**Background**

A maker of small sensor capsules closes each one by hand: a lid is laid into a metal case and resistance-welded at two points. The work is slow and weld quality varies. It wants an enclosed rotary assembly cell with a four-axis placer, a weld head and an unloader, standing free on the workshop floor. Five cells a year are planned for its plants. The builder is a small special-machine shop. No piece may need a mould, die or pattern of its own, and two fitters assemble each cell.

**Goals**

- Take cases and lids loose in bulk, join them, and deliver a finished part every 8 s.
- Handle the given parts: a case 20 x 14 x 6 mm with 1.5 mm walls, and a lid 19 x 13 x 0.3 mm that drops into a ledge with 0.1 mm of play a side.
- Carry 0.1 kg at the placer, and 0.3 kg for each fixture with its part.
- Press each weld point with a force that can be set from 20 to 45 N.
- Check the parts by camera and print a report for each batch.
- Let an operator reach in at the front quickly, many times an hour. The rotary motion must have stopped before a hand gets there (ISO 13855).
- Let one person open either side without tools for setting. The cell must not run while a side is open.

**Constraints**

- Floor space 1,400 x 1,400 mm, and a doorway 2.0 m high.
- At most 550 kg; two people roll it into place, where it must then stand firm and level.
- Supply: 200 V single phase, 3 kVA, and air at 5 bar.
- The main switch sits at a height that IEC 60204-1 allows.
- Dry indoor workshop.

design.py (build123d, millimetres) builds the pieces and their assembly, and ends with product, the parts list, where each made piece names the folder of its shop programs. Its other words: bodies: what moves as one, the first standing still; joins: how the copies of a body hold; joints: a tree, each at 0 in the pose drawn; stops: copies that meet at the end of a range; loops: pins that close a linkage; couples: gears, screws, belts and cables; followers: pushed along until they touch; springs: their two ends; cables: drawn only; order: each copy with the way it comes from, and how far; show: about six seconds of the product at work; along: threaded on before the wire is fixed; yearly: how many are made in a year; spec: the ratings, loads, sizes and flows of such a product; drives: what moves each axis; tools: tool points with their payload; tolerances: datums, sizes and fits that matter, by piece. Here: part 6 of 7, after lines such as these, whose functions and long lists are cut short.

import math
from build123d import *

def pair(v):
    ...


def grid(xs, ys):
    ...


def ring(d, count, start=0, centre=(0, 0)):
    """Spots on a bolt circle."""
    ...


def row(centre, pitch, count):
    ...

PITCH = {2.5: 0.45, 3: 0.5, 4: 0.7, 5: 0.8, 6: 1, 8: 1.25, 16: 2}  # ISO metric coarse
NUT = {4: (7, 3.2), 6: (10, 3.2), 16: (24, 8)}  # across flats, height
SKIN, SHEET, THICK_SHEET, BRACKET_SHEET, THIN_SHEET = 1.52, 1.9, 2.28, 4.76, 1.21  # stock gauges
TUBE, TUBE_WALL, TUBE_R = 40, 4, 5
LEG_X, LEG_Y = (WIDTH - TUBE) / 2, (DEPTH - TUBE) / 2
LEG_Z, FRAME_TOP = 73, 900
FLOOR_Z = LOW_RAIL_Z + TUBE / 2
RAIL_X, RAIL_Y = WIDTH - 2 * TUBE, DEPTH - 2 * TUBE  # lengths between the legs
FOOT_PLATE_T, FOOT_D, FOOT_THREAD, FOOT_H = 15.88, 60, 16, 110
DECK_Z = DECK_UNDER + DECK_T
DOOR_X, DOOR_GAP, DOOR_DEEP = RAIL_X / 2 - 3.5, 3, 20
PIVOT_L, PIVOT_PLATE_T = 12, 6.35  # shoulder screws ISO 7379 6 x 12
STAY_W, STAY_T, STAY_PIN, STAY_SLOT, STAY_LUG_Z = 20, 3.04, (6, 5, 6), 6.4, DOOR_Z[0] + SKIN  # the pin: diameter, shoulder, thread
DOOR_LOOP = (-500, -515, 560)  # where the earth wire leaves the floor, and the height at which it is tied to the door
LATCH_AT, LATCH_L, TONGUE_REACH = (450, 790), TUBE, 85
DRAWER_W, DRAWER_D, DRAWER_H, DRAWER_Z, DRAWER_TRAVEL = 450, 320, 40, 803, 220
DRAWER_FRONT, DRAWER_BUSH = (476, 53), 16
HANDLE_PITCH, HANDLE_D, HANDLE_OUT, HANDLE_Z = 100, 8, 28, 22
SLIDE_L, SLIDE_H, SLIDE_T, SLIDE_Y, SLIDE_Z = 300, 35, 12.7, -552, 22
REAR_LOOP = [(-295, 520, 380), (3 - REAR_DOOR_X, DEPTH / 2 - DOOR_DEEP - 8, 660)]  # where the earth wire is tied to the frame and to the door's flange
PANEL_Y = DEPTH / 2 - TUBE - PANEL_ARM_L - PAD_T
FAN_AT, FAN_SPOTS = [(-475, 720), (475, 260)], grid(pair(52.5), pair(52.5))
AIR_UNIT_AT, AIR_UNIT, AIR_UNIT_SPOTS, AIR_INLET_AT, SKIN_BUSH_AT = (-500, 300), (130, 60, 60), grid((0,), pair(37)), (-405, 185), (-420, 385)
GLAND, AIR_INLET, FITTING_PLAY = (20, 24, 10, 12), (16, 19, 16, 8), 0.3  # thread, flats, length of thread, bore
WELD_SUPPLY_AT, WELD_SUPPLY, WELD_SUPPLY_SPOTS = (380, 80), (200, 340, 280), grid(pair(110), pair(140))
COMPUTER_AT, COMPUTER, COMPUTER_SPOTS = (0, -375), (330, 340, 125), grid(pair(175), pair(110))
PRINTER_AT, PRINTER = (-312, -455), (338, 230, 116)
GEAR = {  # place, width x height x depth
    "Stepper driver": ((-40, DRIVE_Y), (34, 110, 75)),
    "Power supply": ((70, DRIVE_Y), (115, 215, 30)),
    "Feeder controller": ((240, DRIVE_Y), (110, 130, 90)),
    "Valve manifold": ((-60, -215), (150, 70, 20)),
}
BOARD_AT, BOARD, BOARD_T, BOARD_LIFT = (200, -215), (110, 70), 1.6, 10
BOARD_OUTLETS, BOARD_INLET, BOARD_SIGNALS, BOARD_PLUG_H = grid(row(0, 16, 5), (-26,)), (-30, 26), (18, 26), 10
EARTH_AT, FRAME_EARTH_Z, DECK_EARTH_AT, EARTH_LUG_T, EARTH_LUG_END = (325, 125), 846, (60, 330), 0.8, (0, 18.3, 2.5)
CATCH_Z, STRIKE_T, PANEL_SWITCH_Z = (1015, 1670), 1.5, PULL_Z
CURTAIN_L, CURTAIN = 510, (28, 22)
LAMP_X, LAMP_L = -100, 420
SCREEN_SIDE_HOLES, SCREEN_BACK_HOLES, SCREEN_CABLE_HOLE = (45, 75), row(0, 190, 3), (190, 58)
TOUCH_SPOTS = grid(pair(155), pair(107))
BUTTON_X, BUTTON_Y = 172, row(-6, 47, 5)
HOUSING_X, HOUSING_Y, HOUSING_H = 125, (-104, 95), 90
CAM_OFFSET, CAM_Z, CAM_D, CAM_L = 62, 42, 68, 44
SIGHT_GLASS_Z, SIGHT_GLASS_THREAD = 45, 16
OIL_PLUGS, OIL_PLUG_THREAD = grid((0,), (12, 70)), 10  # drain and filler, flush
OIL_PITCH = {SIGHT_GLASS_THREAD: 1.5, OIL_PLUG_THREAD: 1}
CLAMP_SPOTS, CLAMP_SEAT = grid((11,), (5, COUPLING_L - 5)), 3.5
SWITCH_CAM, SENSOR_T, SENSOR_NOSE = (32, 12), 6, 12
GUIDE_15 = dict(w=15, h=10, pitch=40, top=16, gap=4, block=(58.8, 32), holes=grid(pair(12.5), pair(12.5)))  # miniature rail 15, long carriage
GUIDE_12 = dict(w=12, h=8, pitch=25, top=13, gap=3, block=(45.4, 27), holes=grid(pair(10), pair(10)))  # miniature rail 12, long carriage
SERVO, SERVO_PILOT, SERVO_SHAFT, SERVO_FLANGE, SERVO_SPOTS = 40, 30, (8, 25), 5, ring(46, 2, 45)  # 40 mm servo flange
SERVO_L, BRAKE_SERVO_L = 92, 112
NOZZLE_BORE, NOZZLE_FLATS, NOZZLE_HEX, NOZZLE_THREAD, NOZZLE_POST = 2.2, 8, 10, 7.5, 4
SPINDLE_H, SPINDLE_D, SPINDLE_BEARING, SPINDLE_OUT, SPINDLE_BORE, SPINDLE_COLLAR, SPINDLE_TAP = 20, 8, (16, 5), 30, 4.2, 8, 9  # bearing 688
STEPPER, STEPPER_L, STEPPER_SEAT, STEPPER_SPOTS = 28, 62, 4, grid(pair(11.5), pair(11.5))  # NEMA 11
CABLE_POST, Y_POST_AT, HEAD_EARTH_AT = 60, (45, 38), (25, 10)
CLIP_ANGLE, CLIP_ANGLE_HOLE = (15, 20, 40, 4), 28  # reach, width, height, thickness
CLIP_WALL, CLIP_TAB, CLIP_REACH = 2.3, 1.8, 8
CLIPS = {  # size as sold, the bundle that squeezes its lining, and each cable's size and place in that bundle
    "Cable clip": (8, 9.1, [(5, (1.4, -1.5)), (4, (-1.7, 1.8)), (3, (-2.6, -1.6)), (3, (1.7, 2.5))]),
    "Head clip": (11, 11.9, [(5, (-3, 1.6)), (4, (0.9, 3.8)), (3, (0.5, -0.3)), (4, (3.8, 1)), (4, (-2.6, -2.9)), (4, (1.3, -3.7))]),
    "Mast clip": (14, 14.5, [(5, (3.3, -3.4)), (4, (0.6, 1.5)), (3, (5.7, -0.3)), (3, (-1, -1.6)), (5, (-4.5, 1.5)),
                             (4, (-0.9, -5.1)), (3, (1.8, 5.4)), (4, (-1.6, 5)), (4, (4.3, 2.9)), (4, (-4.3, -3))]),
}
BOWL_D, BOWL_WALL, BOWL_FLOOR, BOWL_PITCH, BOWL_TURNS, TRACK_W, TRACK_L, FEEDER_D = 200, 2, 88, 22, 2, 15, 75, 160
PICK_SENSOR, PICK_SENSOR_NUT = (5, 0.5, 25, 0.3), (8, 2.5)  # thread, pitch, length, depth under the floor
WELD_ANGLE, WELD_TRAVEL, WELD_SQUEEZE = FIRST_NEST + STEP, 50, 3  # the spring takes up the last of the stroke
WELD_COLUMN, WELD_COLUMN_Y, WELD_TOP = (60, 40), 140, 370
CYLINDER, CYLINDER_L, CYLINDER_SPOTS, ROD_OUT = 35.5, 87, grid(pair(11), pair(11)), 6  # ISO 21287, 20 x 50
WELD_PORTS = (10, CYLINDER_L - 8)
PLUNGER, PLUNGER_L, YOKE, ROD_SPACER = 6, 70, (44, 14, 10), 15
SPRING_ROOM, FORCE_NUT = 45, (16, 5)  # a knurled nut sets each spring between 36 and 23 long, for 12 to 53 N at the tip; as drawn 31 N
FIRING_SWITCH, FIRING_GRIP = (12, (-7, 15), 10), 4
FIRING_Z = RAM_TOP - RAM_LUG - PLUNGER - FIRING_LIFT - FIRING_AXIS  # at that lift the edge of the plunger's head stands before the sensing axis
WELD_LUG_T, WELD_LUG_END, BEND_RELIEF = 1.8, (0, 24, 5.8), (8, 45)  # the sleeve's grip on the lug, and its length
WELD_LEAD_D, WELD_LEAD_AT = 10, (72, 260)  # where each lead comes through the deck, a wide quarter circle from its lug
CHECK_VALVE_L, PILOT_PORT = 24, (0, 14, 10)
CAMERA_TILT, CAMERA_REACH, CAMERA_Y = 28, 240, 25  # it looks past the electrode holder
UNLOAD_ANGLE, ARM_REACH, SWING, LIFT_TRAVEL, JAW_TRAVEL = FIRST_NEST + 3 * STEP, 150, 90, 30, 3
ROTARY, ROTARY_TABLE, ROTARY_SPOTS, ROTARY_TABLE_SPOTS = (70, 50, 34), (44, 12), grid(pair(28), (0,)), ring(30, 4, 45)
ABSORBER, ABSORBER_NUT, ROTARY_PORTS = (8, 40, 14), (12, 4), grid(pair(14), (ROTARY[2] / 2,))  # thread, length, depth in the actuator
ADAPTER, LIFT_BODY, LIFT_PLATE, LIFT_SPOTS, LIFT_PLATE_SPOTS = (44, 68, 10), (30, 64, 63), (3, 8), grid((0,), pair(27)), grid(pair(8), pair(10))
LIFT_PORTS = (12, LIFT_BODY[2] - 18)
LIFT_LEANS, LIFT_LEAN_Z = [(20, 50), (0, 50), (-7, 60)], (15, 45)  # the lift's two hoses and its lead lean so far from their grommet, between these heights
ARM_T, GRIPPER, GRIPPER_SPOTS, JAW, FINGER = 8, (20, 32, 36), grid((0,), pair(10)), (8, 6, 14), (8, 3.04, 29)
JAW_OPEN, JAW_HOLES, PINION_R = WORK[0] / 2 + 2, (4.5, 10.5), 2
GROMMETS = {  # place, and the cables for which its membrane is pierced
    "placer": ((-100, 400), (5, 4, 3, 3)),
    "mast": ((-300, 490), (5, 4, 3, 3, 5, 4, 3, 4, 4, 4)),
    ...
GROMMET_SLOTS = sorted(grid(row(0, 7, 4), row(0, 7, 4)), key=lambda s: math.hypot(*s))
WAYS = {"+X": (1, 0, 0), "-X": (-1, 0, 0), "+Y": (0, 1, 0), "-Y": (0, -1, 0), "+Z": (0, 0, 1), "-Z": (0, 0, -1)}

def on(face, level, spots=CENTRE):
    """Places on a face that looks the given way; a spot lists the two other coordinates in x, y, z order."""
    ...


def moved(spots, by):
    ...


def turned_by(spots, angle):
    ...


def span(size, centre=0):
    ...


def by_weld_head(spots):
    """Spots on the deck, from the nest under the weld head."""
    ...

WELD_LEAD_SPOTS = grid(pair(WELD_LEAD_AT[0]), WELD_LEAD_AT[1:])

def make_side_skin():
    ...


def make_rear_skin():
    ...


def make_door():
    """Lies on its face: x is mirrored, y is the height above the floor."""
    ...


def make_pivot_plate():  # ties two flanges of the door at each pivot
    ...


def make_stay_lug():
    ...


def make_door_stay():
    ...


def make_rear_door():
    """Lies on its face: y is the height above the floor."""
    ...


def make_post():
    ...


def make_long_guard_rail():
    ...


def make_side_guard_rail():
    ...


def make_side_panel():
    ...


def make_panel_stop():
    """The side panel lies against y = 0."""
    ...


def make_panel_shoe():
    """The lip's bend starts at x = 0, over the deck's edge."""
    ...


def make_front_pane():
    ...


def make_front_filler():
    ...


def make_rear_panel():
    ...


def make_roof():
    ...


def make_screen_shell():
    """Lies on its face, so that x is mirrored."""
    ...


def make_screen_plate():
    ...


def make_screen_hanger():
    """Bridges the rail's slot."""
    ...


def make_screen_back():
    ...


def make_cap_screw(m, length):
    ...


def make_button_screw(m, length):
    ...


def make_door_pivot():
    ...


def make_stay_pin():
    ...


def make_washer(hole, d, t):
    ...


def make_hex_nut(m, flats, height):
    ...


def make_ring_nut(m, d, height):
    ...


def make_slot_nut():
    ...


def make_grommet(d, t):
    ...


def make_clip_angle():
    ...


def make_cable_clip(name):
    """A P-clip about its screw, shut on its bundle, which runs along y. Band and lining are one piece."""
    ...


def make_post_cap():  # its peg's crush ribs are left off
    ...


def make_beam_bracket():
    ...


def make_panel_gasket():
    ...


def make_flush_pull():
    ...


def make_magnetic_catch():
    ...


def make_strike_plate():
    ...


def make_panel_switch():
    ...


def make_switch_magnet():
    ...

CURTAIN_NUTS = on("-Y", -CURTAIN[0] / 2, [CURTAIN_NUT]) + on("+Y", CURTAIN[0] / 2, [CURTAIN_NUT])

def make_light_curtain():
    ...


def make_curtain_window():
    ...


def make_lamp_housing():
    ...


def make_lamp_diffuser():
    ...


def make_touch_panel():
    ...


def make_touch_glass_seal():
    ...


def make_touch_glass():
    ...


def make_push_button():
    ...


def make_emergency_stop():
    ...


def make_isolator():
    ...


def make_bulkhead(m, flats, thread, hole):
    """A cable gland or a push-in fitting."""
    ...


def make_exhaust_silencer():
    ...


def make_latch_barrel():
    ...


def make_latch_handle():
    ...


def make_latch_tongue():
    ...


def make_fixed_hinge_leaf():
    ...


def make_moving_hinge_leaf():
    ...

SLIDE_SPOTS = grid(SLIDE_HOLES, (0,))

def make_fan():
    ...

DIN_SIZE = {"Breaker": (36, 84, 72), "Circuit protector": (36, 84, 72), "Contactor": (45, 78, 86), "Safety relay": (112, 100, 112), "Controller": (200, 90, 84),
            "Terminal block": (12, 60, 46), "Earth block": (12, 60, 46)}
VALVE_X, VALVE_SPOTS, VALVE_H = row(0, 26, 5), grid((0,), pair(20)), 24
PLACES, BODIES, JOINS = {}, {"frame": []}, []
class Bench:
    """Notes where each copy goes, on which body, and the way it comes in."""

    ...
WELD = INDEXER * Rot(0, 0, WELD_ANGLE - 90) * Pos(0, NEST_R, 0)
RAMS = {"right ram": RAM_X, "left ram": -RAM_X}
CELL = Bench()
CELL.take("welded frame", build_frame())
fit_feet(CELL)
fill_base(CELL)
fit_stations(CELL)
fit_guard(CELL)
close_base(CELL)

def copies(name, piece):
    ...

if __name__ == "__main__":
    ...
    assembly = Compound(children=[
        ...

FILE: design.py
        *copies("Clip angle", make_clip_angle()),  # Clip angle
        *copies("Cable clip", make_cable_clip("Cable clip")),  # Cable clip
        *copies("Head clip", make_cable_clip("Head clip")),  # Head clip
        *copies("Button screw M8x20", make_button_screw(8, 20)),  # Button screw M8x20
        *copies("Post", make_post()),  # Post
        *copies("Slot nut", make_slot_nut()),  # Slot nut
        *copies("Rear panel", make_rear_panel()),  # Rear panel
        *copies("Front pane", make_front_pane()),  # Front pane
        *copies("Front filler", make_front_filler()),  # Front filler
        *copies("Panel gasket", make_panel_gasket()),  # Panel gasket
        *copies("Long guard rail", make_long_guard_rail()),  # Long guard rail
        *copies("Side guard rail", make_side_guard_rail()),  # Side guard rail
        *copies("Beam bracket", make_beam_bracket()),  # Beam bracket
        *copies("Post cap", make_post_cap()),  # Post cap
        *copies("Roof", make_roof()),  # Roof
        *copies("Button screw M5x16", make_button_screw(5, 16)),  # Button screw M5x16
        *copies("Light curtain", make_light_curtain()),  # Light curtain
        *copies("Curtain bracket", make_beam_bracket()),  # Curtain bracket
        *copies("Curtain window", make_curtain_window()),  # Curtain window
        *copies("Lamp housing", make_lamp_housing()),  # Lamp housing
        *copies("Lamp diffuser", make_lamp_diffuser()),  # Lamp diffuser
        *copies("Magnetic catch", make_magnetic_catch()),  # Magnetic catch
        *copies("Panel switch", make_panel_switch()),  # Panel switch
        *copies("Screen hanger", make_screen_hanger()),  # Screen hanger
        *copies("Screen plate", make_screen_plate()),  # Screen plate
        *copies("Cap screw M5x35", make_cap_screw(5, 35)),  # Cap screw M5x35
        *copies("Screen shell", make_screen_shell()),  # Screen shell
        *copies("Touch panel", make_touch_panel()),  # Touch panel
        *copies("Touch glass seal", make_touch_glass_seal()),  # Touch glass seal
        *copies("Touch glass", make_touch_glass()),  # Touch glass
        *copies("Cap screw M4x6", make_cap_screw(4, 6)),  # Cap screw M4x6
        *copies("Emergency stop", make_emergency_stop()),  # Emergency stop
        *copies("Yellow button", make_push_button()),  # Yellow button
        *copies("Red button", make_push_button()),  # Red button
        *copies("Green button", make_push_button()),  # Green button
        *copies("Panel nut", make_ring_nut(22, 29, 6)),  # Panel nut
        *copies("Screen back", make_screen_back()),  # Screen back
        *copies("Button screw M4x16", make_button_screw(4, 16)),  # Button screw M4x16
        *copies("Panel shoe", make_panel_shoe()),  # Panel shoe
        *copies("Panel stop", make_panel_stop()),  # Panel stop
        *copies("Button screw M5x12", make_button_screw(5, 12)),  # Button screw M5x12
        *copies("Side panel", make_side_panel()),  # Side panel
        *copies("Flush pull", make_flush_pull()),  # Flush pull
        *copies("Strike plate", make_strike_plate()),  # Strike plate
        *copies("Switch magnet", make_switch_magnet()),  # Switch magnet
        *copies("Pivot washer", make_washer(6.2, 14, DOOR_GAP)),  # Pivot washer
        *copies("Door", make_door()),  # Door
        *copies("Pivot plate", make_pivot_plate()),  # Pivot plate
        *copies("Stay lug", make_stay_lug()),  # Stay lug
        *copies("Door stay", make_door_stay()),  # Door stay
        *copies("Stay pin", make_stay_pin()),  # Stay pin
        *copies("Latch barrel", make_latch_barrel()),  # Latch barrel
        *copies("Latch handle", make_latch_handle()),  # Latch handle
        *copies("Door pivot", make_door_pivot()),  # Door pivot
        *copies("Latch tongue", make_latch_tongue()),  # Latch tongue
        *copies("Button screw M5x10", make_button_screw(5, 10)),  # Button screw M5x10
        *copies("Rear door", make_rear_door()),  # Rear door
        *copies("Fixed hinge leaf", make_fixed_hinge_leaf()),  # Fixed hinge leaf
        *copies("Moving hinge leaf", make_moving_hinge_leaf()),  # Moving hinge leaf
        *copies("Nut M4", make_hex_nut(4, *NUT[4])),  # Nut M4
        *copies("Side skin", make_side_skin()),  # Side skin
        *copies("Skin screw M4x8", make_button_screw(4, 8)),  # Skin screw M4x8
        *copies("Rear skin", make_rear_skin()),  # Rear skin
        *copies("Skin bush", make_grommet(DRAWER_BUSH, SKIN)),  # Skin bush
        *copies("Fan", make_fan()),  # Fan
        *copies("Isolator", make_isolator()),  # Isolator
        *copies("Cable gland", make_bulkhead(*GLAND)),  # Cable gland
        *copies("Gland nut", make_hex_nut(*GLAND[:2], 3)),  # Gland nut
        *copies("Air inlet", make_bulkhead(*AIR_INLET)),  # Air inlet
        *copies("Exhaust silencer", make_exhaust_silencer()),  # Exhaust silencer
        *copies("Inlet nut", make_hex_nut(*AIR_INLET[:2], 2.5)),  # Inlet nut
        *copies("Earth nut", make_hex_nut(4, *NUT[4])),  # Earth nut
    ])

# ================================================================ product
ALU, ALU_SHEET, EXTRUDED = "aluminium 6061-T6", "aluminium 5052-H32", "aluminium 6063-T6"
CREAM, ANODISED, SMOKED, BLACK = "#e6dfa6 paint", "aluminium", "#5a3812 clear", "black plastic"
MADE = {  # material and finish: pieces
    ("mild steel S235", CREAM): ["Leg", "Rear leg", "Side top rail", "Side bottom rail", "Front top rail", "Front bottom rail", "Rear top rail", "Rear bottom rail", "Deck bearer",
                                 "Floor bearer", "Shelf rail", "Upright", "Deck pad", "Corner pad", "Foot plate", "Castor plate", "Pivot nut", "Pivot plate",
                                 "Plate arm", "Arm pad", "Stay block", "Stay lug"],
    ("mild steel S235", "blackened steel"): ["Weld yoke"],
    ("steel DC01", CREAM): ["Side skin", "Rear skin", "Door", "Rear door"],
    ("steel DC01", "#2b1c1a paint"): ["Drawer", "Drawer front"],
    ("galvanised steel DX51D", "zinc steel"): ["Floor", "Computer shelf", "Printer shelf", "Electrical plate", "Slide bracket"],
    (EXTRUDED, ANODISED): ["Post", "Long guard rail", "Side guard rail"],
    (EXTRUDED, "dark grey paint"): ["Column"],
    (EXTRUDED, "black anodised aluminium"): ["Panel stop"],
    ("acrylic", SMOKED): ["Side panel", "Rear panel", "Roof"],
    ("acrylic", "clear"): ["Front pane", "Front filler"],
    (ALU_SHEET, ANODISED): ["Screen shell", "Screen back", "Camera bracket", "Chute stand", "Sensor stand"],
    (ALU_SHEET, "grey paint"): ["Head cover", "Head cover side"],
    (ALU, ANODISED): ["Deck", "Screen plate", "Indexer housing", "Housing plate", "Bearing cover", "Drive cover", "Dial", "Column plate", "X base", "Y base", "Motor block",
                      "Z motor block", "End block", "Nut block", "Stage table", "Head bracket", "Z plate", "Z slide", "Spindle housing", "Weld foot", "Weld column",
                      "Head block", "Cylinder plate", "Weld ram", "Unloader riser", "Lift adapter", "Swing arm", "Screen hanger", "Motor lantern", "Column foot", "Pick post"],
    (ALU, "black anodised aluminium"): ["Cable mast", "Cable boom"],
    ("steel C45", "blackened steel"): ["Turret", "Dial hub", "Switch cam"],
    ("steel C45", "bright steel"): ["Camshaft"],
    ("tool steel O1", "bright steel"): ["Nest", "Anvil"],
    ("stainless steel 304", "stainless steel"): ["Retainer", "Z retainer", "Gripper finger", "Chute", "Bin", "Force spring", "Cover shim", "Levelling shim", "Column shim", "Nut shim",
                                                 "Anvil shim", "Pick shim", "Panel shoe", "Door stay"],
    ("stainless steel 303", "stainless steel"): ["Spindle", "Nozzle", "Case pick nest", "Lid pick nest"],
    ("copper", "copper"): ["Electrode holder", "Electrode"],
    ("phenolic laminate", BLACK): ["Insulator"],
    ("FR4", "green plastic"): ["Valve board"],
}
# Thread-locked screws, and all screws on moving links, go in with medium thread lock, which is not listed
STANDARDS = {"Cap screw": "ISO4762", "Button screw": "ISO7380", "Skin screw": "ISO7380", "Thread-locked screw": "ISO7380", "Countersunk screw": "ISO10642", "Set screw": "ISO4026", "Dowel": "ISO2338"}


def threads(places, d, depth, pitch=None, male=False):
    return [{"male": male, "d": d, "pitch": pitch or PITCH[d], "from": list(place.position), "to": list((place * Pos(0, 0, -depth)).position)} for place in places]


def bought(name, material, finish, grams, tapped=(), **more):
    return {"bought": name, "material": material, "finish": finish, "grams": grams, **({"threads": list(tapped)} if tapped else {}), **more}


BARREL_THREAD = threads(on("+Z", 0), 22, 16, 1.5, True)
CAM_SET = "roller gear cam reducer set 8 to 1, centre distance 62, hardened globoidal cam of constant lead with eight matched rollers 16 x 11 on plain studs 8 x 14"
GEARMOTOR = "AC servo gearmotor 200 V 100 W, 10 to 1 planetary head, 2.9 N m, keyed shaft, safety brake 0.6 N m closing in 8 ms, 17-bit absolute safety encoder"
SERVO_100 = "AC servo motor 200 V 100 W, 40 mm flange, 0.32 N m, 3000 rpm, 17-bit absolute encoder"
SERVO_50 = "AC servo motor 200 V 50 W, 40 mm flange, 0.16 N m, 3000 rpm, brake 0.29 N m, 17-bit absolute encoder"
STEPPER_NAME = "closed-loop stepper motor NEMA 11, 0.12 N m, 24 V 0.7 A, with encoder"
WELD_CYLINDER = "compact air cylinder 20 x 50, ISO 21287, with two reed switches"
ROTARY_NAME = "rotary air actuator, table type, 90 degrees, 1 N m at 5 bar, 0.039 J on its shock absorbers, with two reed switches"
LIFT_NAME = "guided air cylinder 16 x 30 with two reed switches"
GRIPPER_NAME = "parallel gripper air cylinder, bore 10, rack and pinion, stroke 6, with reed switch"
SLIDE_NAME = "ball-bearing drawer slide 35 x 300, 25 kg, with hold-in detent"
LATCH_NAME = "key-locking T-handle quarter-turn cam latch 22 x 40 with detent and double-D barrel"
HINGE_NAME = "surface hinge 60 x 60, for four M4"
TOUCH_NAME = "touch panel 12 inch with RGB video input, 24 V 20 W"
CURTAIN_NAME = "safety light curtain 24 V, 14 mm resolution, 510 high without dead zone, 7 ms, sender and receiver"
FEEDER_NAME = "vibratory bowl feeder 200 with spiral and outlet track, on rubber mounts, 200 V 40 W"
STEEL, GROUND = ("steel", "zinc steel"), ("bearing steel", "ground steel")
BOUGHT = {
    "Levelling foot": bought("levelling foot M16 x 110, plated steel pad 60, 800 kg", "steel", "chrome", 480, threads(on("+Z", FOOT_H), 16, FOOT_H - 36, male=True)),
    "Foot nut": {"bought": "ISO4035 M16"},
    "Earth nut": {"bought": "ISO4032 M4"},
    "Nut M4": {"bought": "ISO4032 M4"},
    "Clinch nut M3": {"bought": "CLINCH M3"},
    "Clinch nut M4": {"bought": "CLINCH M4"},
    "Castor fork": bought("low swivel castor, top plate 60 x 60, 52 x 24 steel wheel, 300 kg", *STEEL, 285),
    "Castor wheel": bought("low swivel castor, top plate 60 x 60, 52 x 24 steel wheel, 300 kg", *STEEL, 380),
    "DIN rail": bought("DIN rail TH35-7.5, 680 long", *STEEL, 230),
    "Breaker": bought("earth leakage breaker, 2 poles, 230 V 16 A", "PA6 V0", "white plastic", 220),
    "Circuit protector": bought("miniature circuit breaker, 2 poles, 230 V 10 A", "PA6 V0", "white plastic", 200),
    "Contactor": bought("contactor 3 poles 18 A, coil 24 V 3 W, with mirror contact", "PA6 V0", "dark grey plastic", 380),
    "Safety relay": bought("configurable safety relay 24 V, 10 ms, six two-channel inputs, manual reset, feedback loop, instant and delayed outputs", "PA6 V0", "yellow plastic", 600),
    "Controller": bought("programmable controller 24 V 20 W, 32 inputs, 24 transistor outputs, 5 motion axes", "PC-ABS V0", "dark grey plastic", 900),
    "Terminal block": bought("DIN terminal block 6 mm2, 41 A", "PA6 V0", "grey plastic", 25),
    "Earth block": bought("DIN earth terminal block 6 mm2, clamped to the rail", "PA6 V0", "green plastic", 30),
    "Servo drive": bought("servo drive 200 V 100 W, 3.3 A peak, two safe inputs 4 ms, monitored stop ramp SS1-r, safe torque off, safe brake output", "PC-ABS V0", "light grey plastic", 800),
    "Stepper driver": bought("closed-loop stepper driver 24 V 1.5 A", "aluminium", "black paint", 250),
    "Power supply": bought("enclosed power supply 24 V 200 W, 8.8 A", "aluminium", "aluminium", 700),
    "Feeder controller": bought("two-channel feeder and lighting controller 200 V 100 W", "steel", "grey paint", 1300),
    "Air unit": bought("air service unit G1/4: lockable valve, filter regulator, gauge, pressure switch, soft-start and dump valve 24 V 2 W", "aluminium", "light grey paint", 950),
    "Valve manifold": bought("valve manifold, 5 stations, with common ported exhaust", "aluminium", "aluminium", 420, threads(on("+Z", GEAR["Valve manifold"][1][2], [s for x in VALVE_X for s in moved(VALVE_SPOTS, (x, 0))]), 3, 8)),
    "Solenoid valve": bought("pneumatic solenoid valve 5/2, 4 mm push-in ports, 24 V 1 W", "aluminium", "white plastic", 75),
    "Vacuum ejector": bought("vacuum ejector with valve 24 V 1 W and vacuum switch", "aluminium", "blue plastic", 80),
    "Standoff": bought("hexagon standoff M3 x 10, male and female", "brass", "brass", 2, threads(on("+Z", 0), 3, 5, male=True) + threads(on("+Z", BOARD_LIFT), 3, 6)),
    "Weld supply": bought("inverter resistance weld supply 200 V 2 kVA, 2000 A pulses", "steel", "light grey paint", 22000),
    "Transformer": bought("enclosed transformer 200 V to 100 V, 500 VA, with 5 A output fuse", "steel", "dark grey paint", 7000),
    "Computer": bought("industrial computer 100 V 150 W with vision board", "steel", "#2b1c1a paint", 8500),
    "Printer": bought("inkjet report printer 100 V 30 W", "ABS", "#d8d2b4 plastic", 3200),
    "Keyboard": bought("compact USB keyboard", "ABS", "light grey plastic", 600),
    "Bow handle": bought("bow handle 8 x 100, M4", "steel", "chrome", 55, threads(on("-Z", 0, grid(span(HANDLE_PITCH), (0,))), 4, 9)),
    "Slide channel": bought(SLIDE_NAME, *STEEL, 190, threads(on("-Z", 0, SLIDE_SPOTS), 4, 2)),
    "Slide runner": bought(SLIDE_NAME, *STEEL, 130, threads(on("+Z", SLIDE_T, SLIDE_SPOTS), 4, 6)),
    **{name.capitalize() + " grommet": bought("split membrane cable grommet 44 x 19, IP54", "rubber EPDM", "black rubber", 14) for name in [*GROMMETS, "weld lead"]},
    "Drawer bush": bought("rubber cable bush 16 x 10 x 4", "rubber EPDM", "black rubber", 1),
    "Skin bush": bought("rubber cable bush 16 x 10 x 4", "rubber EPDM", "black rubber", 1),
    "Cam follower": bought(CAM_SET, *GROUND, 23),
    "Globoidal cam": bought(CAM_SET, "alloy steel", "ground steel", 620),
    "Crossed roller outer": bought("sealed bolted crossed roller bearing 55 x 120 x 15, static 29.5 kN", *GROUND, 600),
    "Crossed roller inner": bought("sealed bolted crossed roller bearing 55 x 120 x 15, static 29.5 kN", *GROUND, 400),
    "Cam key": bought("parallel key DIN 6885 A 6 x 6 x 28", "steel", "bright steel", 7),
    "Coupling key": bought("parallel key DIN 6885 A 4 x 4 x 12", "steel", "bright steel", 1.4),
    "Cam lock nut": bought("self-locking slotted nut KM4, M20 x 1", "steel", "blackened steel", 19, threads(on("-Z", 0), 20, 6, 1)),
    "Bearing cone": bought("tapered roller bearing 15 x 35 x 11.75, class P5, 15.8 kN", *GROUND, 33),
    "Bearing cup": bought("tapered roller bearing 15 x 35 x 11.75, class P5, 15.8 kN", *GROUND, 20),
    "Shaft seal": bought("rotary shaft seal 12 x 22 x 7, type A, nbr", "rubber NBR", "black rubber", 3),
    "O-ring": {"bought": "ORING 49x2"},
    "Housing seal": bought("endless O-ring cord 2, nbr, 70 Shore", "rubber NBR", "black rubber", 1),
    "Sight glass": bought("oil sight glass M16 x 1.5 with seal", "brass", "dark brass", 18, threads(on("+Z", 0), SIGHT_GLASS_THREAD, 7, OIL_PITCH[SIGHT_GLASS_THREAD], True)),
    "Oil plug": bought("socket plug DIN 906 M10 x 1, sealant-coated", *STEEL, 4, threads(on("+Z", 0), OIL_PLUG_THREAD, 8, OIL_PITCH[OIL_PLUG_THREAD], True)),
    "Cam coupling": bought("backlash-free jaw coupling 30 x 35, 64 Shore D, clamp hubs with keyways, bores 12 and 10, 16 N m", "aluminium", "aluminium", 48,
                           threads(on("+X", -0.5, CLAMP_SPOTS), 3, 8)),
    "Dial gearmotor": bought(GEARMOTOR, "aluminium", "black paint", 1050),
    "Dial gearmotor shaft": bought(GEARMOTOR, "steel", "bright steel", 180),
    "Proximity sensor": bought("inductive proximity sensor, block type, 24 V, range 2.5", "PBT-GF30", "orange plastic", 8),
    "Home spacer": bought("steel spacer 5.3 x 10 x 9", *STEEL, 4),
    "Sensor spacer": bought("nylon spacer 3.2 x 7 x 4", "PA6", "white plastic", 0.2),
    "Part sensor": bought("photoelectric sensor 24 V, laser spot with background suppression", "PBT-GF30", BLACK, 20),
    "Nest pin": bought("hardened dowel pin ISO 8734, 4 m6 x 35", "alloy steel", "ground steel", 3.4),
    "Nest diamond pin": bought("hardened diamond locating pin, 4 m6 x 35", "alloy steel", "ground steel", 2.6),
    "Feeder drive": bought(FEEDER_NAME, "cast iron", "grey paint", 9000),
    "Feeder bowl": bought(FEEDER_NAME, "stainless steel", "stainless steel", 1600),
    "Lid feeder bowl": bought(FEEDER_NAME, "stainless steel", "stainless steel", 1600),
    "Pick sensor": bought("flush inductive proximity sensor M5 x 0.5, 24 V, range 1", "stainless steel", "stainless steel", 4, threads(on("+Z", 0), PICK_SENSOR[0], 20, PICK_SENSOR[1], True)),
    "Pick sensor nut": bought("lock nut M5 x 0.5", "brass", "nickel", 1, threads(on("-Z", 0), PICK_SENSOR[0], PICK_SENSOR_NUT[1], PICK_SENSOR[1])),
    "X rail": bought("profile rail miniature 15, 380 long", *GROUND, 400),
    "Y rail": bought("profile rail miniature 15, 280 long", *GROUND, 295),
    "Weld rail": bought("profile rail miniature 12, 120 long", *GROUND, 78),
    "Z rail": bought("profile rail miniature 12, 150 long", *GROUND, 98),
    "Carriage 15": bought("profile rail carriage miniature 15, long, preloaded, 6.37 kN", *GROUND, 92, threads(on("+Z", GUIDE_15["top"], GUIDE_15["holes"]), 3, 4)),
    "Carriage 12": bought("profile rail carriage miniature 12, long, preloaded, 3.72 kN", *GROUND, 54, threads(on("+Z", GUIDE_12["top"], GUIDE_12["holes"]), 3, 4)),
    "X ball screw": bought("ball screw and nut 12 x 10, thread 389 long, 3.8 kN", *GROUND, 370, threads(on("+Z", -16), 10, 10, 1, True)),
    "X ball nut": bought("ball screw and nut 12 x 10, thread 389 long, 3.8 kN", *GROUND, 150),
    "Y ball screw": bought("ball screw and nut 12 x 10, thread 289 long, 3.8 kN", *GROUND, 280, threads(on("+Z", -16), 10, 10, 1, True)),
    "Y ball nut": bought("ball screw and nut 12 x 10, thread 289 long, 3.8 kN", *GROUND, 150),
    "Z ball screw": bought("ball screw and nut 8 x 5, thread 116 long, 1.8 kN", *GROUND, 52, threads(on("+Z", -12), 6, 8, 0.75, True)),
    "Z ball nut": bought("ball screw and nut 8 x 5, thread 116 long, 1.8 kN", *GROUND, 32),
    "Thrust pair outer": bought("angular contact ball bearing pair 7000 DF, 10 x 26 x 16", *GROUND, 26),
    "Thrust pair inner": bought("angular contact ball bearing pair 7000 DF, 10 x 26 x 16", *GROUND, 12),
    "Z thrust pair outer": bought("angular contact ball bearing pair 706 DF, 6 x 17 x 12", *GROUND, 9),
    "Z thrust pair inner": bought("angular contact ball bearing pair 706 DF, 6 x 17 x 12", *GROUND, 4),
    "Tail bearing outer": {"bought": "BEARING 608"},
    "Tail bearing inner": {"bought": "BEARING 608"},
    "Spindle bearing outer": {"bought": "BEARING 688"},
    "Spindle bearing inner": {"bought": "BEARING 688"},
    "Screw lock nut": bought("bearing lock nut M10 x 1", "steel", "blackened steel", 8, threads(on("-Z", 0), 10, 8, 1)),
    "Z screw lock nut": bought("bearing lock nut M6 x 0.75", "steel", "blackened steel", 4, threads(on("-Z", 0), 6, 6, 0.75)),
    "Circlip": bought("external circlip DIN 471 8 x 0.8", "spring steel", "blackened steel", 0.3, flexible=True),  # spread with pliers
    "Buffer": bought("urethane stop ring 24 x 14 x 18.5", "TPU", "orange rubber", 6),
    "Z buffer": bought("urethane stop ring 17 x 10 x 8.5", "TPU", "orange rubber", 1),
    "Z stop pad": bought("urethane stop pad 16 x 12 x 10, 90 Shore A", "TPU", "orange rubber", 2),
    "Stud buffer": bought("urethane buffer 8 x 10 with stud M3", "TPU", "black rubber", 1, threads(on("+Z", 0), 3, 5, male=True)),
    "Servo coupling": bought("clamp disc coupling 20 x 26, bores 8 and 8, 1.5 N m", "aluminium", "aluminium", 18),
    "Z servo coupling": bought("clamp disc coupling 20 x 24, bores 8 and 5, 1.5 N m", "aluminium", "aluminium", 17),
    "Servo stator": bought(SERVO_100, "aluminium", "black paint", 400),
    "Servo rotor": bought(SERVO_100, "steel", "bright steel", 130),
    "Z servo stator": bought(SERVO_50, "aluminium", "black paint", 470),
    "Z servo rotor": bought(SERVO_50, "steel", "bright steel", 110),
    "Stepper": bought(STEPPER_NAME, "steel", "black paint", 170, threads(on("+Z", 0, STEPPER_SPOTS), 2.5, 4.5)),
    "Stepper rotor": bought(STEPPER_NAME, "steel", "bright steel", 40),
    "Spindle pulley": bought("timing pulley GT2, 48 teeth, 6 mm belt, bore 8", "aluminium", "aluminium", 17, threads(on("+X", 9, [(0, -5.7)]), 3, 5)),
    "Stepper pulley": bought("short-hub toothed pulley GT2, 16 teeth, for a 6 mm belt and a 5 mm shaft", "aluminium", "aluminium", 4, threads(on("+X", 6.5, [(0, -5.7)]), 3, 4)),
    "Timing belt": bought("timing belt GT2, 6 wide, endless, 140 long", "rubber", "black rubber", 1, flexible=True),
    "Rotary union": bought("rotary push-in fitting M5, 4 mm tube, for vacuum", "brass", "nickel", 9, threads(on("+Z", 0), 5, 4, male=True)),
    "Vacuum cup": bought("vacuum suction cup 10, bellows", "rubber NBR", "black rubber", 0.3),
    "Weld cylinder": bought(WELD_CYLINDER, "aluminium", "aluminium", 230, threads(on("-Z", 0, CYLINDER_SPOTS), 5, 10) + threads(on("+Y", CYLINDER / 2, [(0, WELD_PORTS[0])]), 5, 5)),
    "Weld piston": bought(WELD_CYLINDER, "steel", "chrome", 55, threads(on("-Z", -ROD_OUT), 6, 12)),
    "Plunger": bought("socket cap screw M6 x 70, threaded to its head", "steel", "blackened steel", 15, threads(on("+Z", 0), PLUNGER, PLUNGER_L, male=True)),
    "Force nut": bought("flat knurled nut M6, 16 across", *STEEL, 7, threads(on("-Z", 0), PLUNGER, FORCE_NUT[1])),
    "Plunger lock nut": {"bought": "ISO4035 M6"},
    "Firing switch": bought("inductive proximity sensor, face sensing, weld-field immune, 24 V, range 2", "PBT-GF30", "orange plastic", 6),
    "Pilot check valve": bought("pilot-operated check valve with speed controller, M5, 4 mm push-in ports", "brass", "nickel", 18, threads(on("+Z", 0), 5, 4, male=True)),
    "Rod spacer": bought("steel spacer 6.4 x 12 x 15", *STEEL, 10),
    "Bend relief": bought("cable bend relief sleeve 10 x 45", "rubber EPDM", "black rubber", 4),
    "Cable lug": bought("ring terminal M5 for 22 mm2", "copper", "tin", 11),
    "Earth lug": bought("ring terminal M4 for the earth wire, toothed", "copper", "tin", 2),
    "Cable post": bought("hexagon standoff M6 x 60, male and female", *STEEL, 40, threads(on("+Z", 0), 6, 10, male=True) + threads(on("+Z", CABLE_POST), 6, 12)),
    "Clip angle": bought("angle bracket 25 x 40 x 20, tapped M6", *STEEL, 36, threads(on("+X", CLIP_ANGLE[0], [(0, CLIP_ANGLE_HOLE)]), 6, CLIP_ANGLE[3])),
    **{name: bought(f"rubber-lined P-clip {size}, band 15, for M6", *STEEL, 8) for name, (size, _, _) in CLIPS.items()},
    "Camera": bought("C-mount USB camera 5 V 3 W with lens and ring light", "aluminium", "black paint", 190, threads(on("+Y", CAMERA_Y, grid((0,), pair(12))), 3, 7)),
    "Rotary actuator": bought(ROTARY_NAME, "aluminium", "aluminium", 400, threads(on("+X", ROTARY[0] / 2, ROTARY_PORTS), ABSORBER[0], ABSORBER[2] + 5, 1)),
    "Shock absorber": bought("hydraulic shock absorber M8 x 1, stroke 4, 0.5 J", "steel", "nickel", 12, threads(on("+Z", ABSORBER[1] - ABSORBER[2]), *ABSORBER[:2], 1, True)),
    "Absorber nut": bought("lock nut M8 x 1", *STEEL, 2, threads(on("-Z", 0), ABSORBER[0], ABSORBER_NUT[1], 1)),
    "Rotary table": bought(ROTARY_NAME, "aluminium", "bright steel", 120, threads(on("+Z", ROTARY[2] + ROTARY_TABLE[1], ROTARY_TABLE_SPOTS), 4, 8)),
    "Lift cylinder": bought(LIFT_NAME, "aluminium", "aluminium", 290, threads(on("-X", -LIFT_BODY[0] / 2, [(0, LIFT_PORTS[0])]), 5, 5)),
    "Lift plate": bought(LIFT_NAME, "steel", "chrome", 150, threads(on("+Z", LIFT_BODY[2] + sum(LIFT_PLATE) + LIFT_TRAVEL, LIFT_PLATE_SPOTS), 4, LIFT_PLATE[1])),
    "Gripper": bought(GRIPPER_NAME, "aluminium", "aluminium", 55, threads(on("+Z", 0, GRIPPER_SPOTS), 4, 9)),
    "Gripper pinion": bought(GRIPPER_NAME, "steel", "bright steel", 1),
    "Gripper jaw": bought(GRIPPER_NAME, "steel", "bright steel", 8, threads(on("+Y", JAW_OPEN, grid((0,), [-GRIPPER[2] - z for z in JAW_HOLES])), 3, JAW[1])),
    "Slot nut": bought("slide-in slot nut M5 for an 8 mm slot", *STEEL, 13, threads(on("+Z", 1.2), 5, 7.6)),
    "Panel gasket": bought("channel gasket for a 5 mm pane in slot 8, mitred from strip", "rubber EPDM", "black rubber", 170),
    "Post cap": bought("end cap for profile 40 x 40", "PA6-GF30", "light grey plastic", 7),
    **dict.fromkeys(("Beam bracket", "Curtain bracket"), bought("die-cast corner bracket 40 x 40 x 28 for slot 8", "aluminium", "aluminium", 35)),
    "Light curtain": bought(CURTAIN_NAME, "aluminium", "aluminium", 480, threads(CURTAIN_NUTS, 5, 9)),
    "Curtain window": bought(CURTAIN_NAME, "acrylic", BLACK, 24),
    "Lamp housing": bought("machine lamp 24 V 10 W, 420 long", "aluminium", "dark grey paint", 450),
    "Lamp diffuser": bought("machine lamp 24 V 10 W, 420 long", "PC", "white plastic", 70),
    "Magnetic catch": bought("magnetic catch for slot 8, 46 x 27, 2 kg", "PA6", BLACK, 30),
    "Strike plate": bought("self-adhesive strike plate 40 x 12", *STEEL, 6),
    "Panel switch": bought("coded magnetic safety switch 24 V, 2 NC, off at 10 mm", "PBT-GF30", "dark grey plastic", 35),
    "Switch magnet": bought("coded actuator magnet, self-adhesive", "PBT-GF30", "dark grey plastic", 14),
    "Flush pull": bought("snap-in flush pull 70 x 146 with undercut pocket", "ABS", "#231a16 plastic", 50),
    "Touch panel": bought(TOUCH_NAME, "PC-ABS V0", "#55524a plastic", 2300, threads(on("-Z", 0, TOUCH_SPOTS), 4, 5)),
    "Touch glass seal": bought(TOUCH_NAME, "rubber EPDM", "black rubber", 5),
    "Touch glass": bought(TOUCH_NAME, "glass", "#8c8a52 plastic", 150),
    "Emergency stop": bought("mushroom emergency stop button 22 mm, 38 mm head, push and turn, 2 NC, 24 V", "PA6 V0", "red plastic", 60, BARREL_THREAD),
    "Yellow button": bought("lit push button 22 mm, yellow, 24 V, 1 NO", "PA6 V0", "yellow plastic", 35, BARREL_THREAD),
    "Red button": bought("lit push button 22 mm, red, 24 V, 1 NC", "PA6 V0", "red plastic", 35, BARREL_THREAD),
    "Green button": bought("lit push button 22 mm, green, 24 V, 1 NO", "PA6 V0", "green plastic", 35, BARREL_THREAD),
    "Panel nut": bought("panel nut M22 x 1.5", "PA6-GF30", BLACK, 3, threads(on("-Z", 0), 22, 6, 1.5)),
    "Isolator": bought("lockable main switch 250 V 20 A, 2 poles, for a 22 mm hole with key notch", "PA6 V0", "red plastic", 140, BARREL_THREAD),
    "Cable gland": bought("cable gland M20 x 1.5 for 6 to 12 mm cord", "PA6", BLACK, 10, threads(on("+Z", 0), GLAND[0], GLAND[2], 1.5, True)),
    "Gland nut": bought("gland lock nut M20 x 1.5", "brass", "nickel", 5, threads(on("-Z", 0), GLAND[0], 3, 1.5)),
    "Air inlet": bought("bulkhead push-in fitting M16 x 1, 8 mm tube", "brass", "nickel", 45, threads(on("+Z", 0), AIR_INLET[0], AIR_INLET[2], 1, True)),
    "Exhaust silencer": bought("bulkhead exhaust silencer M16 x 1 with push-in port, 8 mm tube", "brass", "nickel", 50, threads(on("+Z", 0), AIR_INLET[0], AIR_INLET[2], 1, True)),
    "Inlet nut": bought("bulkhead lock nut M16 x 1", "brass", "nickel", 3, threads(on("-Z", 0), AIR_INLET[0], 2.5, 1)),
    "Fan": bought("axial fan 120 x 120 x 38, 24 V 5 W, 185 m3/h, with filter mat", "PBT-GF30", BLACK, 260, threads(on("-Z", 0, FAN_SPOTS), 4, 10)),
    "Pivot washer": bought("nylon spacer washer 6.2 x 14 x 3", "PA6", "white plastic", 0.4),
    "Door pivot": bought("shoulder screw ISO 7379 6 x 12, M5, thread-locked", "steel", "blackened steel", 7, threads(on("+Z", -PIVOT_L), 5, 9.5, male=True)),
    "Stay pin": bought("flat-head shoulder screw 6 x 5, M5, thread-locked", "steel", "blackened steel", 5, threads(on("+Z", -STAY_PIN[1]), 5, STAY_PIN[2], male=True)),
    "Fixed hinge leaf": bought(HINGE_NAME, "stainless steel", "stainless steel", 65),
    "Moving hinge leaf": bought(HINGE_NAME, "stainless steel", "stainless steel", 45),
    "Latch barrel": bought(LATCH_NAME, "zinc", "chrome", 70, BARREL_THREAD),
    "Latch handle": bought(LATCH_NAME, "zinc", "dark chrome", 95, threads(on("-Z", -LATCH_L - 2.8), 5, 12)),
    "Latch tongue": bought("latch tongue 85 for an 8 mm square", *STEEL, 42),
}
PIECES = {name: {"folder": name.lower().replace(" ", "_"), "material": material, "finish": finish} for (material, finish), names in MADE.items() for name in names}
PIECES["Z stop block"] = {**PIECES["Z plate"], "folder": "z_stop_block"}
PIECES["Spindle"]["threads"] = threads(on("-Z", -SPINDLE_OUT), 5, SPINDLE_TAP)
PIECES["Nozzle"]["threads"] = threads(on("+Z", NOZZLE_THREAD), 5, NOZZLE_THREAD - 1.5, male=True)
for name in PLACES:
    kind, _, size = name.rpartition(" ")
    if kind in STANDARDS:
        PIECES[name] = {"bought": f"{STANDARDS[kind]} {size}", "finish": CREAM if kind == "Skin screw" else "stainless steel" if kind == "Dowel" else "zinc steel"}
PIECES.update(BOUGHT)


def joint(name, kind, on_body, moves, frame, face, limits=None, **more):
    b = Bench(frame)
    return {"name": name, "type": kind, "on": on_body, "moves": moves, "at": b.point(), "axis": b.way(face), **({"range": limits} if limits else {}), **more}


def drive(name, stator, rotor, rated, peak, speed, brake=False):
    return {"joint": name, "by": [stator, rotor], "rated": rated, "peak": peak, "speed": speed, "brake": brake}


def geared(follower, driver, ratio, first, second):
    return {"follows": follower, "drive": driver, "ratio": ratio, "between": [first, second], "unit": True}


# ---------------------------------------------------------------- cables and hoses
CABLES, OVER, UNUSED = [], [], {hole: list(zip(cables, GROMMET_SLOTS)) for hole, (_, cables) in GROMMETS.items()}
POWER, SIGNAL, WIRE, HOSE, EARTH = "black rubber", "grey plastic", "blue plastic", "#c9c9b8 plastic", "green plastic"
UPWARD = Vector(0, 0, 1)
RELAY_TERMINALS = {1: ["24 V", "0 V", "stop", "curtain 1", "curtain 2", "switch 1", "switch 2", "switch 3", "switch 4", "reset"],
                   -1: ["coil 1", "coil 2", "feedback out", "feedback in", "dump valve", "stepper", "dial stop", "placer stop", "weld off", "status"]}


def spot(copy, x=0, y=0, z=0):
    """A point on a copy, given in its piece's coordinates."""
    piece, _, number = copy.rpartition("-")
    return (PLACES[piece][int(number) - 1] * Pos(x, y, z)).position


def plug(copy, point, face, length):
    """The last two corners of a cable that ends square on a face."""
    return [spot(copy, *(Vector(point) + Vector(WAYS[face]) * length)), spot(copy, *point)]

def lay(body, d, *corners):
    """A run that is tied to one body, with its corners rounded to a little over three diameters."""
    points = [Vector(corner) for corner in corners]
    ways = [(b - a).normalized() for a, b in zip(points, points[1:])]
    run = [(points[0], ways[0])]
    for corner, before, after in zip(points[1:], ways, ways[1:]):
        turn = before.get_angle(after)
        back = max(1, 3.3 * d * math.tan(math.radians(turn) / 2))
        run += [(corner - before * back, before), (corner + after * back, after)] if turn > 0.3 else []
    return [[body, [round(v, 2) for v in point], [round(v, 4) for v in way]] for point, way in [*run, (points[-1], ways[-1])]]


def cable(d, finish, corners, *loops):
    """Corners on the frame, then a free loop to each further (body, corners)."""
    CABLES.append({"d": d, "finish": finish, "through": [p for body, run in (("frame", corners), *loops) for p in lay(body, d, *run)]})


def link(d, finish, start, end, y=None):
    """Between two terminals that face along y, by a lane; the usual lanes lie between the gear and the rear door."""
    y = y or max(PANEL_Y + 150 + len(CABLES) % 8 * 4, start.Y + 4 * d + 1, end.Y + 4 * d + 1)
    square = [(start.X, y, end.Z)] if min(abs(start.X - end.X), abs(start.Z - end.Z)) > 9 * d else []
    cable(d, finish, [start, (start.X, y, start.Z), *square, (end.X, y, end.Z), end])


def over(d, start, x, y):
    """The corners from a terminal up its lane, and over the electrical plate to a spot under the deck."""
    lane = PANEL_Y + 163 + len(OVER) % 5 * 5 if start.Y > 0 else 0
    OVER.append(z := FRAME_TOP - TUBE - 8 - len(OVER) // 5 * 4)
    if math.hypot(x - start.X, y - lane) < 9 * d:
        return [start, (start.X, y, start.Z), (x, y, z)]
    square = [(x, lane, z)] if min(abs(x - start.X), abs(y - lane)) > 9 * d else []
    return [start, (start.X, lane, start.Z), (start.X, lane, z), *square, (x, y, z)]


def take_slot(free, d):
    """The next free place for a cable of that size, in a grommet or a clip."""
    return free.pop([size for size, _ in free].index(d))[1]


def feed(d, finish, start, hole, rise, corners=(), *loops):
    """From a terminal in the base, along a lane under the deck, and up through a grommet to that height."""
    (x, y), = moved([take_slot(UNUSED[hole], d)], GROMMETS[hole][0])
    cable(d, finish, [*over(d, start, x, y), (x, y, DECK_Z + rise), *corners], *loops)


def terminal(copy, column, side):
    w, h, d = DIN_SIZE[copy.rpartition("-")[0]]
    return spot(copy, row(0, 11, w // 11)[column], side * 0.38 * h, d - 16)


def relay(use):
    """Each device and each output has terminals of its own on the safety relay."""
    side, uses = next((side, uses) for side, uses in RELAY_TERMINALS.items() if use in uses)
    return terminal("Safety relay-1", uses.index(use), side)


def strip(name, x):
    _, h, d = GEAR[name][1]
    return spot(name + "-1", x, 11 - h / 2, d + 12)


def drive_plug(k, y, x=6):
    return spot(f"Servo drive-{k}", x, y, 142)


def board_plug(place):
    return spot("Valve board-1", *place, BOARD_T + BOARD_PLUG_H)


def port(valve, side):
    return spot(valve, 0, 7 * side, VALVE_H + 10)


def sensor_tail(k):
    return plug(f"Proximity sensor-{k}", (0, -10, SENSOR_T / 2), "-Y", 16)


def servo_plug(copy, z):
    return plug(copy, (-2, SERVO / 2 + 11, z), "+Y", 25)


def lug_end(k):
    return plug(f"Earth lug-{k}", EARTH_LUG_END, "+Y", 27)


def clipped(copy, d, reach=pair(20)):
    """The two corners of a cable that passes a P-clip."""
    _, bundle, slots = CLIPS[copy.rpartition("-")[0]]
    (x, z), = moved([take_slot(UNUSED.setdefault(copy, list(slots)), d)], (-bundle / 2 - CLIP_REACH, bundle / 2 + CLIP_WALL + 0.1))
    return [spot(copy, x, y, z) for y in reach]


def wire_earth():
    link(4, EARTH, spot("Cable gland-1", z=60), terminal("Earth block-1", 0, -1), 500)  # the third core of the mains cord
    for k, number, side, lane in ((1, 2, -1, 440), (7, 3, -1, 495)):  # plate and rear skin
        start, end = terminal(f"Earth block-{number}", 0, side), lug_end(k)
        square = [(end[0].X, lane, start.Z)] if abs(start.X - end[0].X) > 36 else []
        cable(4, EARTH, [start, (start.X, lane, start.Z), *square, (end[0].X, lane, end[0].Z), *end])
    for k, number in ((2, 1), (3, 2)):  # frame and deck
        end = lug_end(k)
        cable(4, EARTH, [*over(4, terminal(f"Earth block-{number}", 0, 1), end[0].X, end[0].Y - 50 * (k == 2)), *end])
    start, end, x = terminal("Earth block-4", 0, 1), lug_end(5), 30 - LEG_X - TUBE / 2
    (loop_x, loop_y, top), floor = DOOR_LOOP, FLOOR_Z + 5  # each door's wire rises in a bow beside the hinge line, and twists as the door opens
    cable(4, EARTH, [*over(4, start, x + 40, -100), (x + 40, -100, floor), (x + 40, loop_y, floor), (loop_x, loop_y, floor)],
          ("door", [(loop_x, end[0].Y + 6, top), (loop_x, end[0].Y + 6, end[0].Z), end[0] + (-30, 6, 0), *end]))
    start, end, (low, high) = terminal("Earth block-4", 0, -1), lug_end(6), map(Vector, REAR_LOOP)
    crest = end[0] + (0, -6, 50)
    cable(4, EARTH, [start, (start.X, low.Y, start.Z), (high.X, low.Y, low.Z), low], ("rear door", [high, (high.X, high.Y, crest.Z), crest, *end]))


def wire_mains():
    gland, isolator, weld = spot("Cable gland-1", z=60), spot("Isolator-1", z=-62), spot("Weld supply-1", 0, WELD_SUPPLY[1] / 2, 180)
    link(11, POWER, gland, isolator, 460)
    link(8, POWER, isolator + (0, 0, 6), terminal("Breaker-1", 1, 1), 470)
    link(8, POWER, terminal("Breaker-1", 2, -1), terminal("Contactor-1", 1, 1))
    link(8, POWER, terminal("Contactor-1", 1, -1), terminal("Contactor-2", 1, 1))
    link(8, POWER, terminal("Contactor-2", 0, -1), terminal("Circuit protector-1", 1, 1))
    link(8, POWER, terminal("Breaker-1", 0, -1), terminal("Circuit protector-2", 1, 1))
    for k in range(1, 5):
        link(6, POWER, drive_plug(k - 1, -32, 10) if k > 1 else terminal("Circuit protector-1", 0, -1), drive_plug(k, -32, 2))
        link(4, SIGNAL, terminal("Controller-1", k - 1, -1), drive_plug(k, 48))
    link(6, POWER, terminal("Circuit protector-1", 2, -1), strip("Feeder controller", -40))
    link(6, POWER, terminal("Circuit protector-2", 2, -1), strip("Power supply", -45))
    for d, finish, start, end in ((8, POWER, terminal("Contactor-2", 3, -1), weld), (4, SIGNAL, terminal("Controller-1", 17, -1), weld + (-40, 0, 0)),
                                  (3, SIGNAL, relay("weld off"), weld + (-60, 0, 0))):
        cable(d, finish, [*over(d, start, end.X, 295), (end.X, 295, end.Z), end])
    top, rear = spot("Transformer-1", z=120), spot("Computer-1", 0, COMPUTER[1] / 2, 60)
    cable(6, POWER, [*over(6, terminal("Circuit protector-2", 0, -1), top.X, top.Y), top])
    cable(6, POWER, [top + (25, 0, 0), (top.X + 25, top.Y, rear.Z), (-120, top.Y, rear.Z), rear - (120, 0, 0)])
    printer = spot("Printer-1", 0, PRINTER[1] / 2, 40)
    cable(5, POWER, [top - (25, 0, 0), (top.X - 25, top.Y, printer.Z), (top.X - 25, printer.Y, printer.Z)])
    link(4, SIGNAL, rear - (80, 0, 0), printer + (120, 0, 0), -90)
    cable(4, SIGNAL, [*over(4, terminal("Controller-1", 4, -1), -40, 100), (-40, 100, rear.Z), rear - (40, 0, 0)])
    keys, hole = spot("Keyboard-1", 0, 75, SLIDE_Z - SKIN - 8), spot("Drawer-1", 0, DRAWER_D, SLIDE_Z)
    cable(3, SIGNAL, [rear + (80, 0, 0), (80, -100, rear.Z), (80, -100, 770), (-95, -100, 770), (-95, -400, 770), (-125, -400, 800), (-125, -260, 830)],
          ("drawer", [hole + (0, 30, 0), hole - (0, 60, 0), keys]))


def wire_controls():
    low = [terminal(f"Terminal block-{k}", 0, -1) for k in range(1, 7)]
    high = [terminal(f"Terminal block-{k}", 0, 1) for k in range(1, 7)]
    for k in range(4):  # odd blocks carry 24 V, even ones its return
        link(2, WIRE, *[spot(f"Terminal block-{k + n}", 0, 6 * k - 9, DIN_SIZE["Terminal block"][2]) for n in (1, 3)], PANEL_Y + 58)
    for k in range(2):
        link(3, WIRE, strip("Power supply", 25 + 15 * k), low[k])
        link(3, WIRE, relay(f"coil {k + 1}"), terminal(f"Contactor-{k + 1}", 0, 1))
        link(3, WIRE, terminal(f"Contactor-{k + 1}", 2, 1), high[3])  # the coil's return
        link(3, WIRE, high[k], terminal("Controller-1", 17, 1) + (0, 0, 4 * k - 2))
        link(3, WIRE, high[2 + k], relay(("24 V", "0 V")[k]))
        link(3, WIRE, (relay("stepper"), low[3])[k], strip("Stepper driver", 4 * k - 10))
        link(3, WIRE, low[2 + k], board_plug(BOARD_INLET) + (4 * k - 2, 0, 0))
        for fan in ("Fan-1", "Fan-2"):
            link(3, WIRE, high[4 + k], spot(fan, 50 - 5 * k, 45 + 5 * k, 38), 500 + 5 * k)
    mirrors = [relay("feedback out"), *[terminal(f"Contactor-{k}", column, side) for k in (1, 2) for column, side in ((3, 1), (2, -1))], relay("feedback in")]
    for start, end in zip(mirrors[::2], mirrors[1::2]):  # both mirror contacts in series
        link(3, SIGNAL, start, end)
    for k in range(1, 5):  # each drive's safe input has a two-channel lead of its own
        link(3, SIGNAL, relay("placer stop" if k > 1 else "dial stop"), drive_plug(k, 68, 10))
    link(3, SIGNAL, relay("curtain 2"), drive_plug(1, 68, 2))  # the receiver's two outputs also go straight to the dial drive's second safe input
    link(3, SIGNAL, relay("status"), terminal("Controller-1", 6, -1))
    link(3, SIGNAL, terminal("Controller-1", 5, -1), strip("Stepper driver", 0))
    link(3, SIGNAL, terminal("Controller-1", 16, -1), strip("Feeder controller", -25))
    link(4, SIGNAL, terminal("Controller-1", 15, -1), board_plug(BOARD_SIGNALS))
    link(3, SIGNAL, terminal("Controller-1", 14, -1), spot("Vacuum ejector-1", 0, -34, VALVE_H + 6))
    for valve, outlet in zip([f"Solenoid valve-{k}" for k in range(1, 5)] + ["Vacuum ejector-1"], BOARD_OUTLETS):
        for lead in pair(2.5):
            link(2, WIRE, board_plug(outlet) + (lead, 0, 0), spot(valve, lead, -45, VALVE_H + 6), PANEL_Y + 70 + lead)
    for finish, start, slot, x in zip((WIRE, WIRE, SIGNAL), (relay("dump valve"), low[5], terminal("Controller-1", 13, -1)), ring(4, 3), (30, 40, 50)):
        bush, end = spot("Skin bush-1", *slot), spot("Air unit-1", x, AIR_UNIT[1] / 2 + 36, 33)
        cable(3, finish, [start, (start.X, 495, start.Z), (start.X, 495, bush.Z), (bush.X, 495, bush.Z), (bush.X, end.Y, bush.Z), (end.X, end.Y, bush.Z), end])
    outlet, inlet, end = spot("Air unit-1", AIR_UNIT[0] / 2, 0, 38), spot("Air inlet-1", z=68), spot("Valve manifold-1", -GEAR["Valve manifold"][1][0] / 2, 0, 12)
    cable(8, HOSE, [outlet, outlet - (35, 0, 0), inlet, (inlet.X, 450, inlet.Z), (inlet.X, 450, end.Z), (inlet.X, end.Y, end.Z), end])
    outlet, start = spot("Exhaust silencer-1"), end - UPWARD * 20
    cable(8, HOSE, [start, (outlet.X, start.Y, start.Z), (outlet.X, 450, start.Z), (outlet.X, 450, outlet.Z), outlet])
    return low


def wire_guard(low):
    stop, panel = spot("Emergency stop-1", z=-48), spot("Touch panel-1", 120, -60, -45)
    hole = spot("Screen plate-2", *SCREEN_CABLE_HOLE)
    feed(5, SIGNAL, relay("stop"), "front right", 150, [hole + (4, 4, -200), (hole.X + 4, hole.Y + 4, stop.Z), stop])
    feed(5, SIGNAL, terminal("Controller-1", 16, 1), "front right", 180, [hole + (-4, 4, -170), hole + (-4, 4, 25), (hole.X - 4, hole.Y + 14, panel.Z), (panel.X, hole.Y + 14, panel.Z), panel])
    video = panel + (-30, 0, 30)
    feed(5, POWER, spot("Computer-1", 145, COMPUTER[1] / 2, 60), "front right", 170,
         [hole + (-4, -3, -180), hole + (-4, -3, 50), (hole.X - 34, hole.Y + 22, video.Z - 50), (video.X, hole.Y + 22, video.Z), video])
    for copy, y in zip(("Yellow button-1", "Red button-1", "Green button-1", "Green button-2"), BUTTON_Y[1:]):
        for lead in pair(4):
            link(2, WIRE, spot(copy, -4, lead, -48), spot("Touch panel-1", 135, y + lead, -45), stop.Y + 10)
    reset = spot("Yellow button-1", 5, 0, -48)
    feed(3, SIGNAL, relay("reset"), "front right", 160, [hole + (2, -4, -185), (hole.X + 2, hole.Y - 4, reset.Z), reset])
    for k, side, x in ((1, "left", -1), (2, "right", 1)):
        socket = Vector(x * (RAIL_X / 2 - 16), CURTAIN[0] / 2 - LEG_Y, DECK_Z + 210)
        feed(4, SIGNAL, relay(f"curtain {k}"), "front " + side, 70, [socket + (0, 25, 0), socket])
        for n, end, y in ((2 * k - 1, "front ", 7 - RAIL_Y / 2), (2 * k, "rear ", RAIL_Y / 2 - 7)):
            post = [(x * (RAIL_X / 2 - 2), y, z) for z in (DECK_Z + 140, PANEL_SWITCH_Z - 20)]
            feed(3, POWER, relay(f"switch {n}"), end + side, 50, [*post, (x * (LEG_X - 7), y, PANEL_SWITCH_Z - 20)])
    end = spot("Lamp housing-1", -LAMP_L / 2, 0, 14)
    for start, y in zip(low[4:], pair(1.5)):
        loop = [end + (dx, y, dz) for dx, dz in ((-130, 0), (-120, -70), (-40, -70), (-30, 0), (0, 0))]
        x, post = 7 - RAIL_X / 2 + y, RAIL_Y / 2 - 7
        feed(3, POWER, start, "rear left", 40, [(x, post, DECK_Z + 120), (x, post, end.Z), (x, y, end.Z), *loop])


def wire_stations():
    inputs = (terminal("Controller-1", k, 1) for k in range(16))
    for y, x in ((-55, 9), (5, -9)):
        end = plug("Dial gearmotor-1", (x, 0, -65 - BRAKE_SERVO_L), "-Z", 1)[1]
        feed(5, POWER, drive_plug(1, y), "dial motor", CAM_Z, [end])
    feed(3, SIGNAL, next(inputs), "dial sensors", CAM_Z + 55, sensor_tail(1))
    feed(3, SIGNAL, next(inputs), "dial sensors", HOUSING_H - 31, sensor_tail(2))
    feed(3, SIGNAL, next(inputs), "dial sensors", 50, plug("Part sensor-1", (0, -7, 14), "-Y", 50))
    for k, angle in ((1, -30), (2, 210)):
        feed(5, POWER, strip("Feeder controller", 20 * k), "feeders", 50, [spot(f"Feeder drive-{k}", *turned_by([(FEEDER_D / 2, 0)], angle)[0], 50)])
    checks = [f"Pilot check valve-{k}" for k in (1, 2)]
    for side, end in ((-1, plug(checks[0], (0, 0, CHECK_VALVE_L), "+Z", 160)), (1, plug("Weld cylinder-1", (0, CYLINDER / 2 + 14, WELD_PORTS[1]), "+Y", 170))):
        feed(4, HOSE, port("Solenoid valve-1", side), "weld head", end[0].Z - DECK_Z - 90, end)
    for copy, body, (low, high) in zip(checks, ("frame", "swing"), (WELD_PORTS, LIFT_PORTS)):  # the lowering line opens the check valve
        CABLES.append({"d": 4, "finish": HOSE, "through": lay(body, 4, spot(copy, *PILOT_PORT), spot(copy, 0, high - low - 5, PILOT_PORT[2]))})
    feed(3, SIGNAL, next(inputs), "weld head", 330, plug("Weld cylinder-1", (12, CYLINDER / 2, 45), "+Y", 175))
    feed(4, POWER, spot("Computer-1", 120, COMPUTER[1] / 2, 60), "weld head", 400, plug("Camera-1", (0, 0, 33), "+Z", 40))
    for k, (body, x) in enumerate(RAMS.items(), 1):
        side, z = math.copysign(1, x), FIRING_Z - 12 - WELD_TRAVEL / 2 - 4 * k  # tied to the column under the middle of the stroke
        behind = [Bench(WELD).point(side * (WELD_COLUMN[0] / 2 + 2), y, z) for y in (190, 150)]
        tail = [spot(f"Firing switch-{k}", side * out, up, depth) for out, up, depth in ((33, -12, -45), (33, 0, 5), (FIRING_SWITCH[0] / 2, 0, 5))]
        feed(3, SIGNAL, next(inputs), "weld head", z, behind, (body, tail))
    for k, detour in ((1, []), (2, grid((-280, -130), (-30,)))):
        feed(3, SIGNAL, next(inputs), "feeders", 30, [(*corner, DECK_Z + 30) for corner in detour] + plug(f"Pick sensor-{k}", (0, 0, -PICK_SENSOR[2]), "-Z", 83))
    for k, (body, side), (x, y) in zip((1, 2), RAMS.items(), by_weld_head(WELD_LEAD_SPOTS[::-1])):
        stud = spot("Weld supply-1", math.copysign(20, side), 100, WELD_SUPPLY[2] + 15)
        cable(WELD_LEAD_D, POWER, [stud, stud + (0, 0, 100), (x, y, 700), (x, y, DECK_Z + 20)], (body, plug(f"Cable lug-{k}", WELD_LUG_END, "+Y", BEND_RELIEF[1] - BEND_RELIEF[0])))
    for side in (-1, 1):
        end = plug("Rotary actuator-1", (-ROTARY[0] / 2 - 14, 14 * side, ROTARY[2] / 2), "-X", 20)
        feed(4, HOSE, port("Solenoid valve-2", side), "unloader", end[0].Z - DECK_Z, end)
    leans = [[(x, y, DECK_Z + LIFT_LEAN_Z[1])] for x, y in moved(LIFT_LEANS, GROMMETS["unloader"][0])]  # each loop starts opposite the middle of the swing
    for side, z, reach, lean in zip((-1, 1), LIFT_PORTS, (CHECK_VALVE_L, 14), leans):
        feed(4, HOSE, port("Solenoid valve-3", side), "unloader", LIFT_LEAN_Z[0], lean, ("swing", plug("Lift cylinder-1", (-LIFT_BODY[0] / 2 - reach, 0, z), "-X", 8)))
    for side in (-1, 1):
        end = plug("Gripper-1", (-GRIPPER[0] / 2 - 10, 7 * side, -14), "-X", 16)
        slot = spot("Swing arm-1", 95, 3 * side)
        feed(4, HOSE, port("Solenoid valve-4", side), "unloader", 310, [], ("lift", [slot + (0, 0, 70), slot - (0, 0, 14), end[1]]))
    feed(3, SIGNAL, next(inputs), "unloader", 85, plug("Rotary actuator-1", (-ROTARY[0] / 2, 0, 7), "-X", 20))
    feed(3, SIGNAL, next(inputs), "unloader", LIFT_LEAN_Z[0], leans[2], ("swing", plug("Lift cylinder-1", (-LIFT_BODY[0] / 2, 12, 30), "-X", 12)))
    slot = spot("Swing arm-1", 70)
    feed(3, SIGNAL, next(inputs), "unloader", 320, [], ("lift", [slot + (0, 0, 80), slot - (0, 0, 27), spot("Gripper-1", -GRIPPER[0] / 2, 0, -27)]))
    return inputs
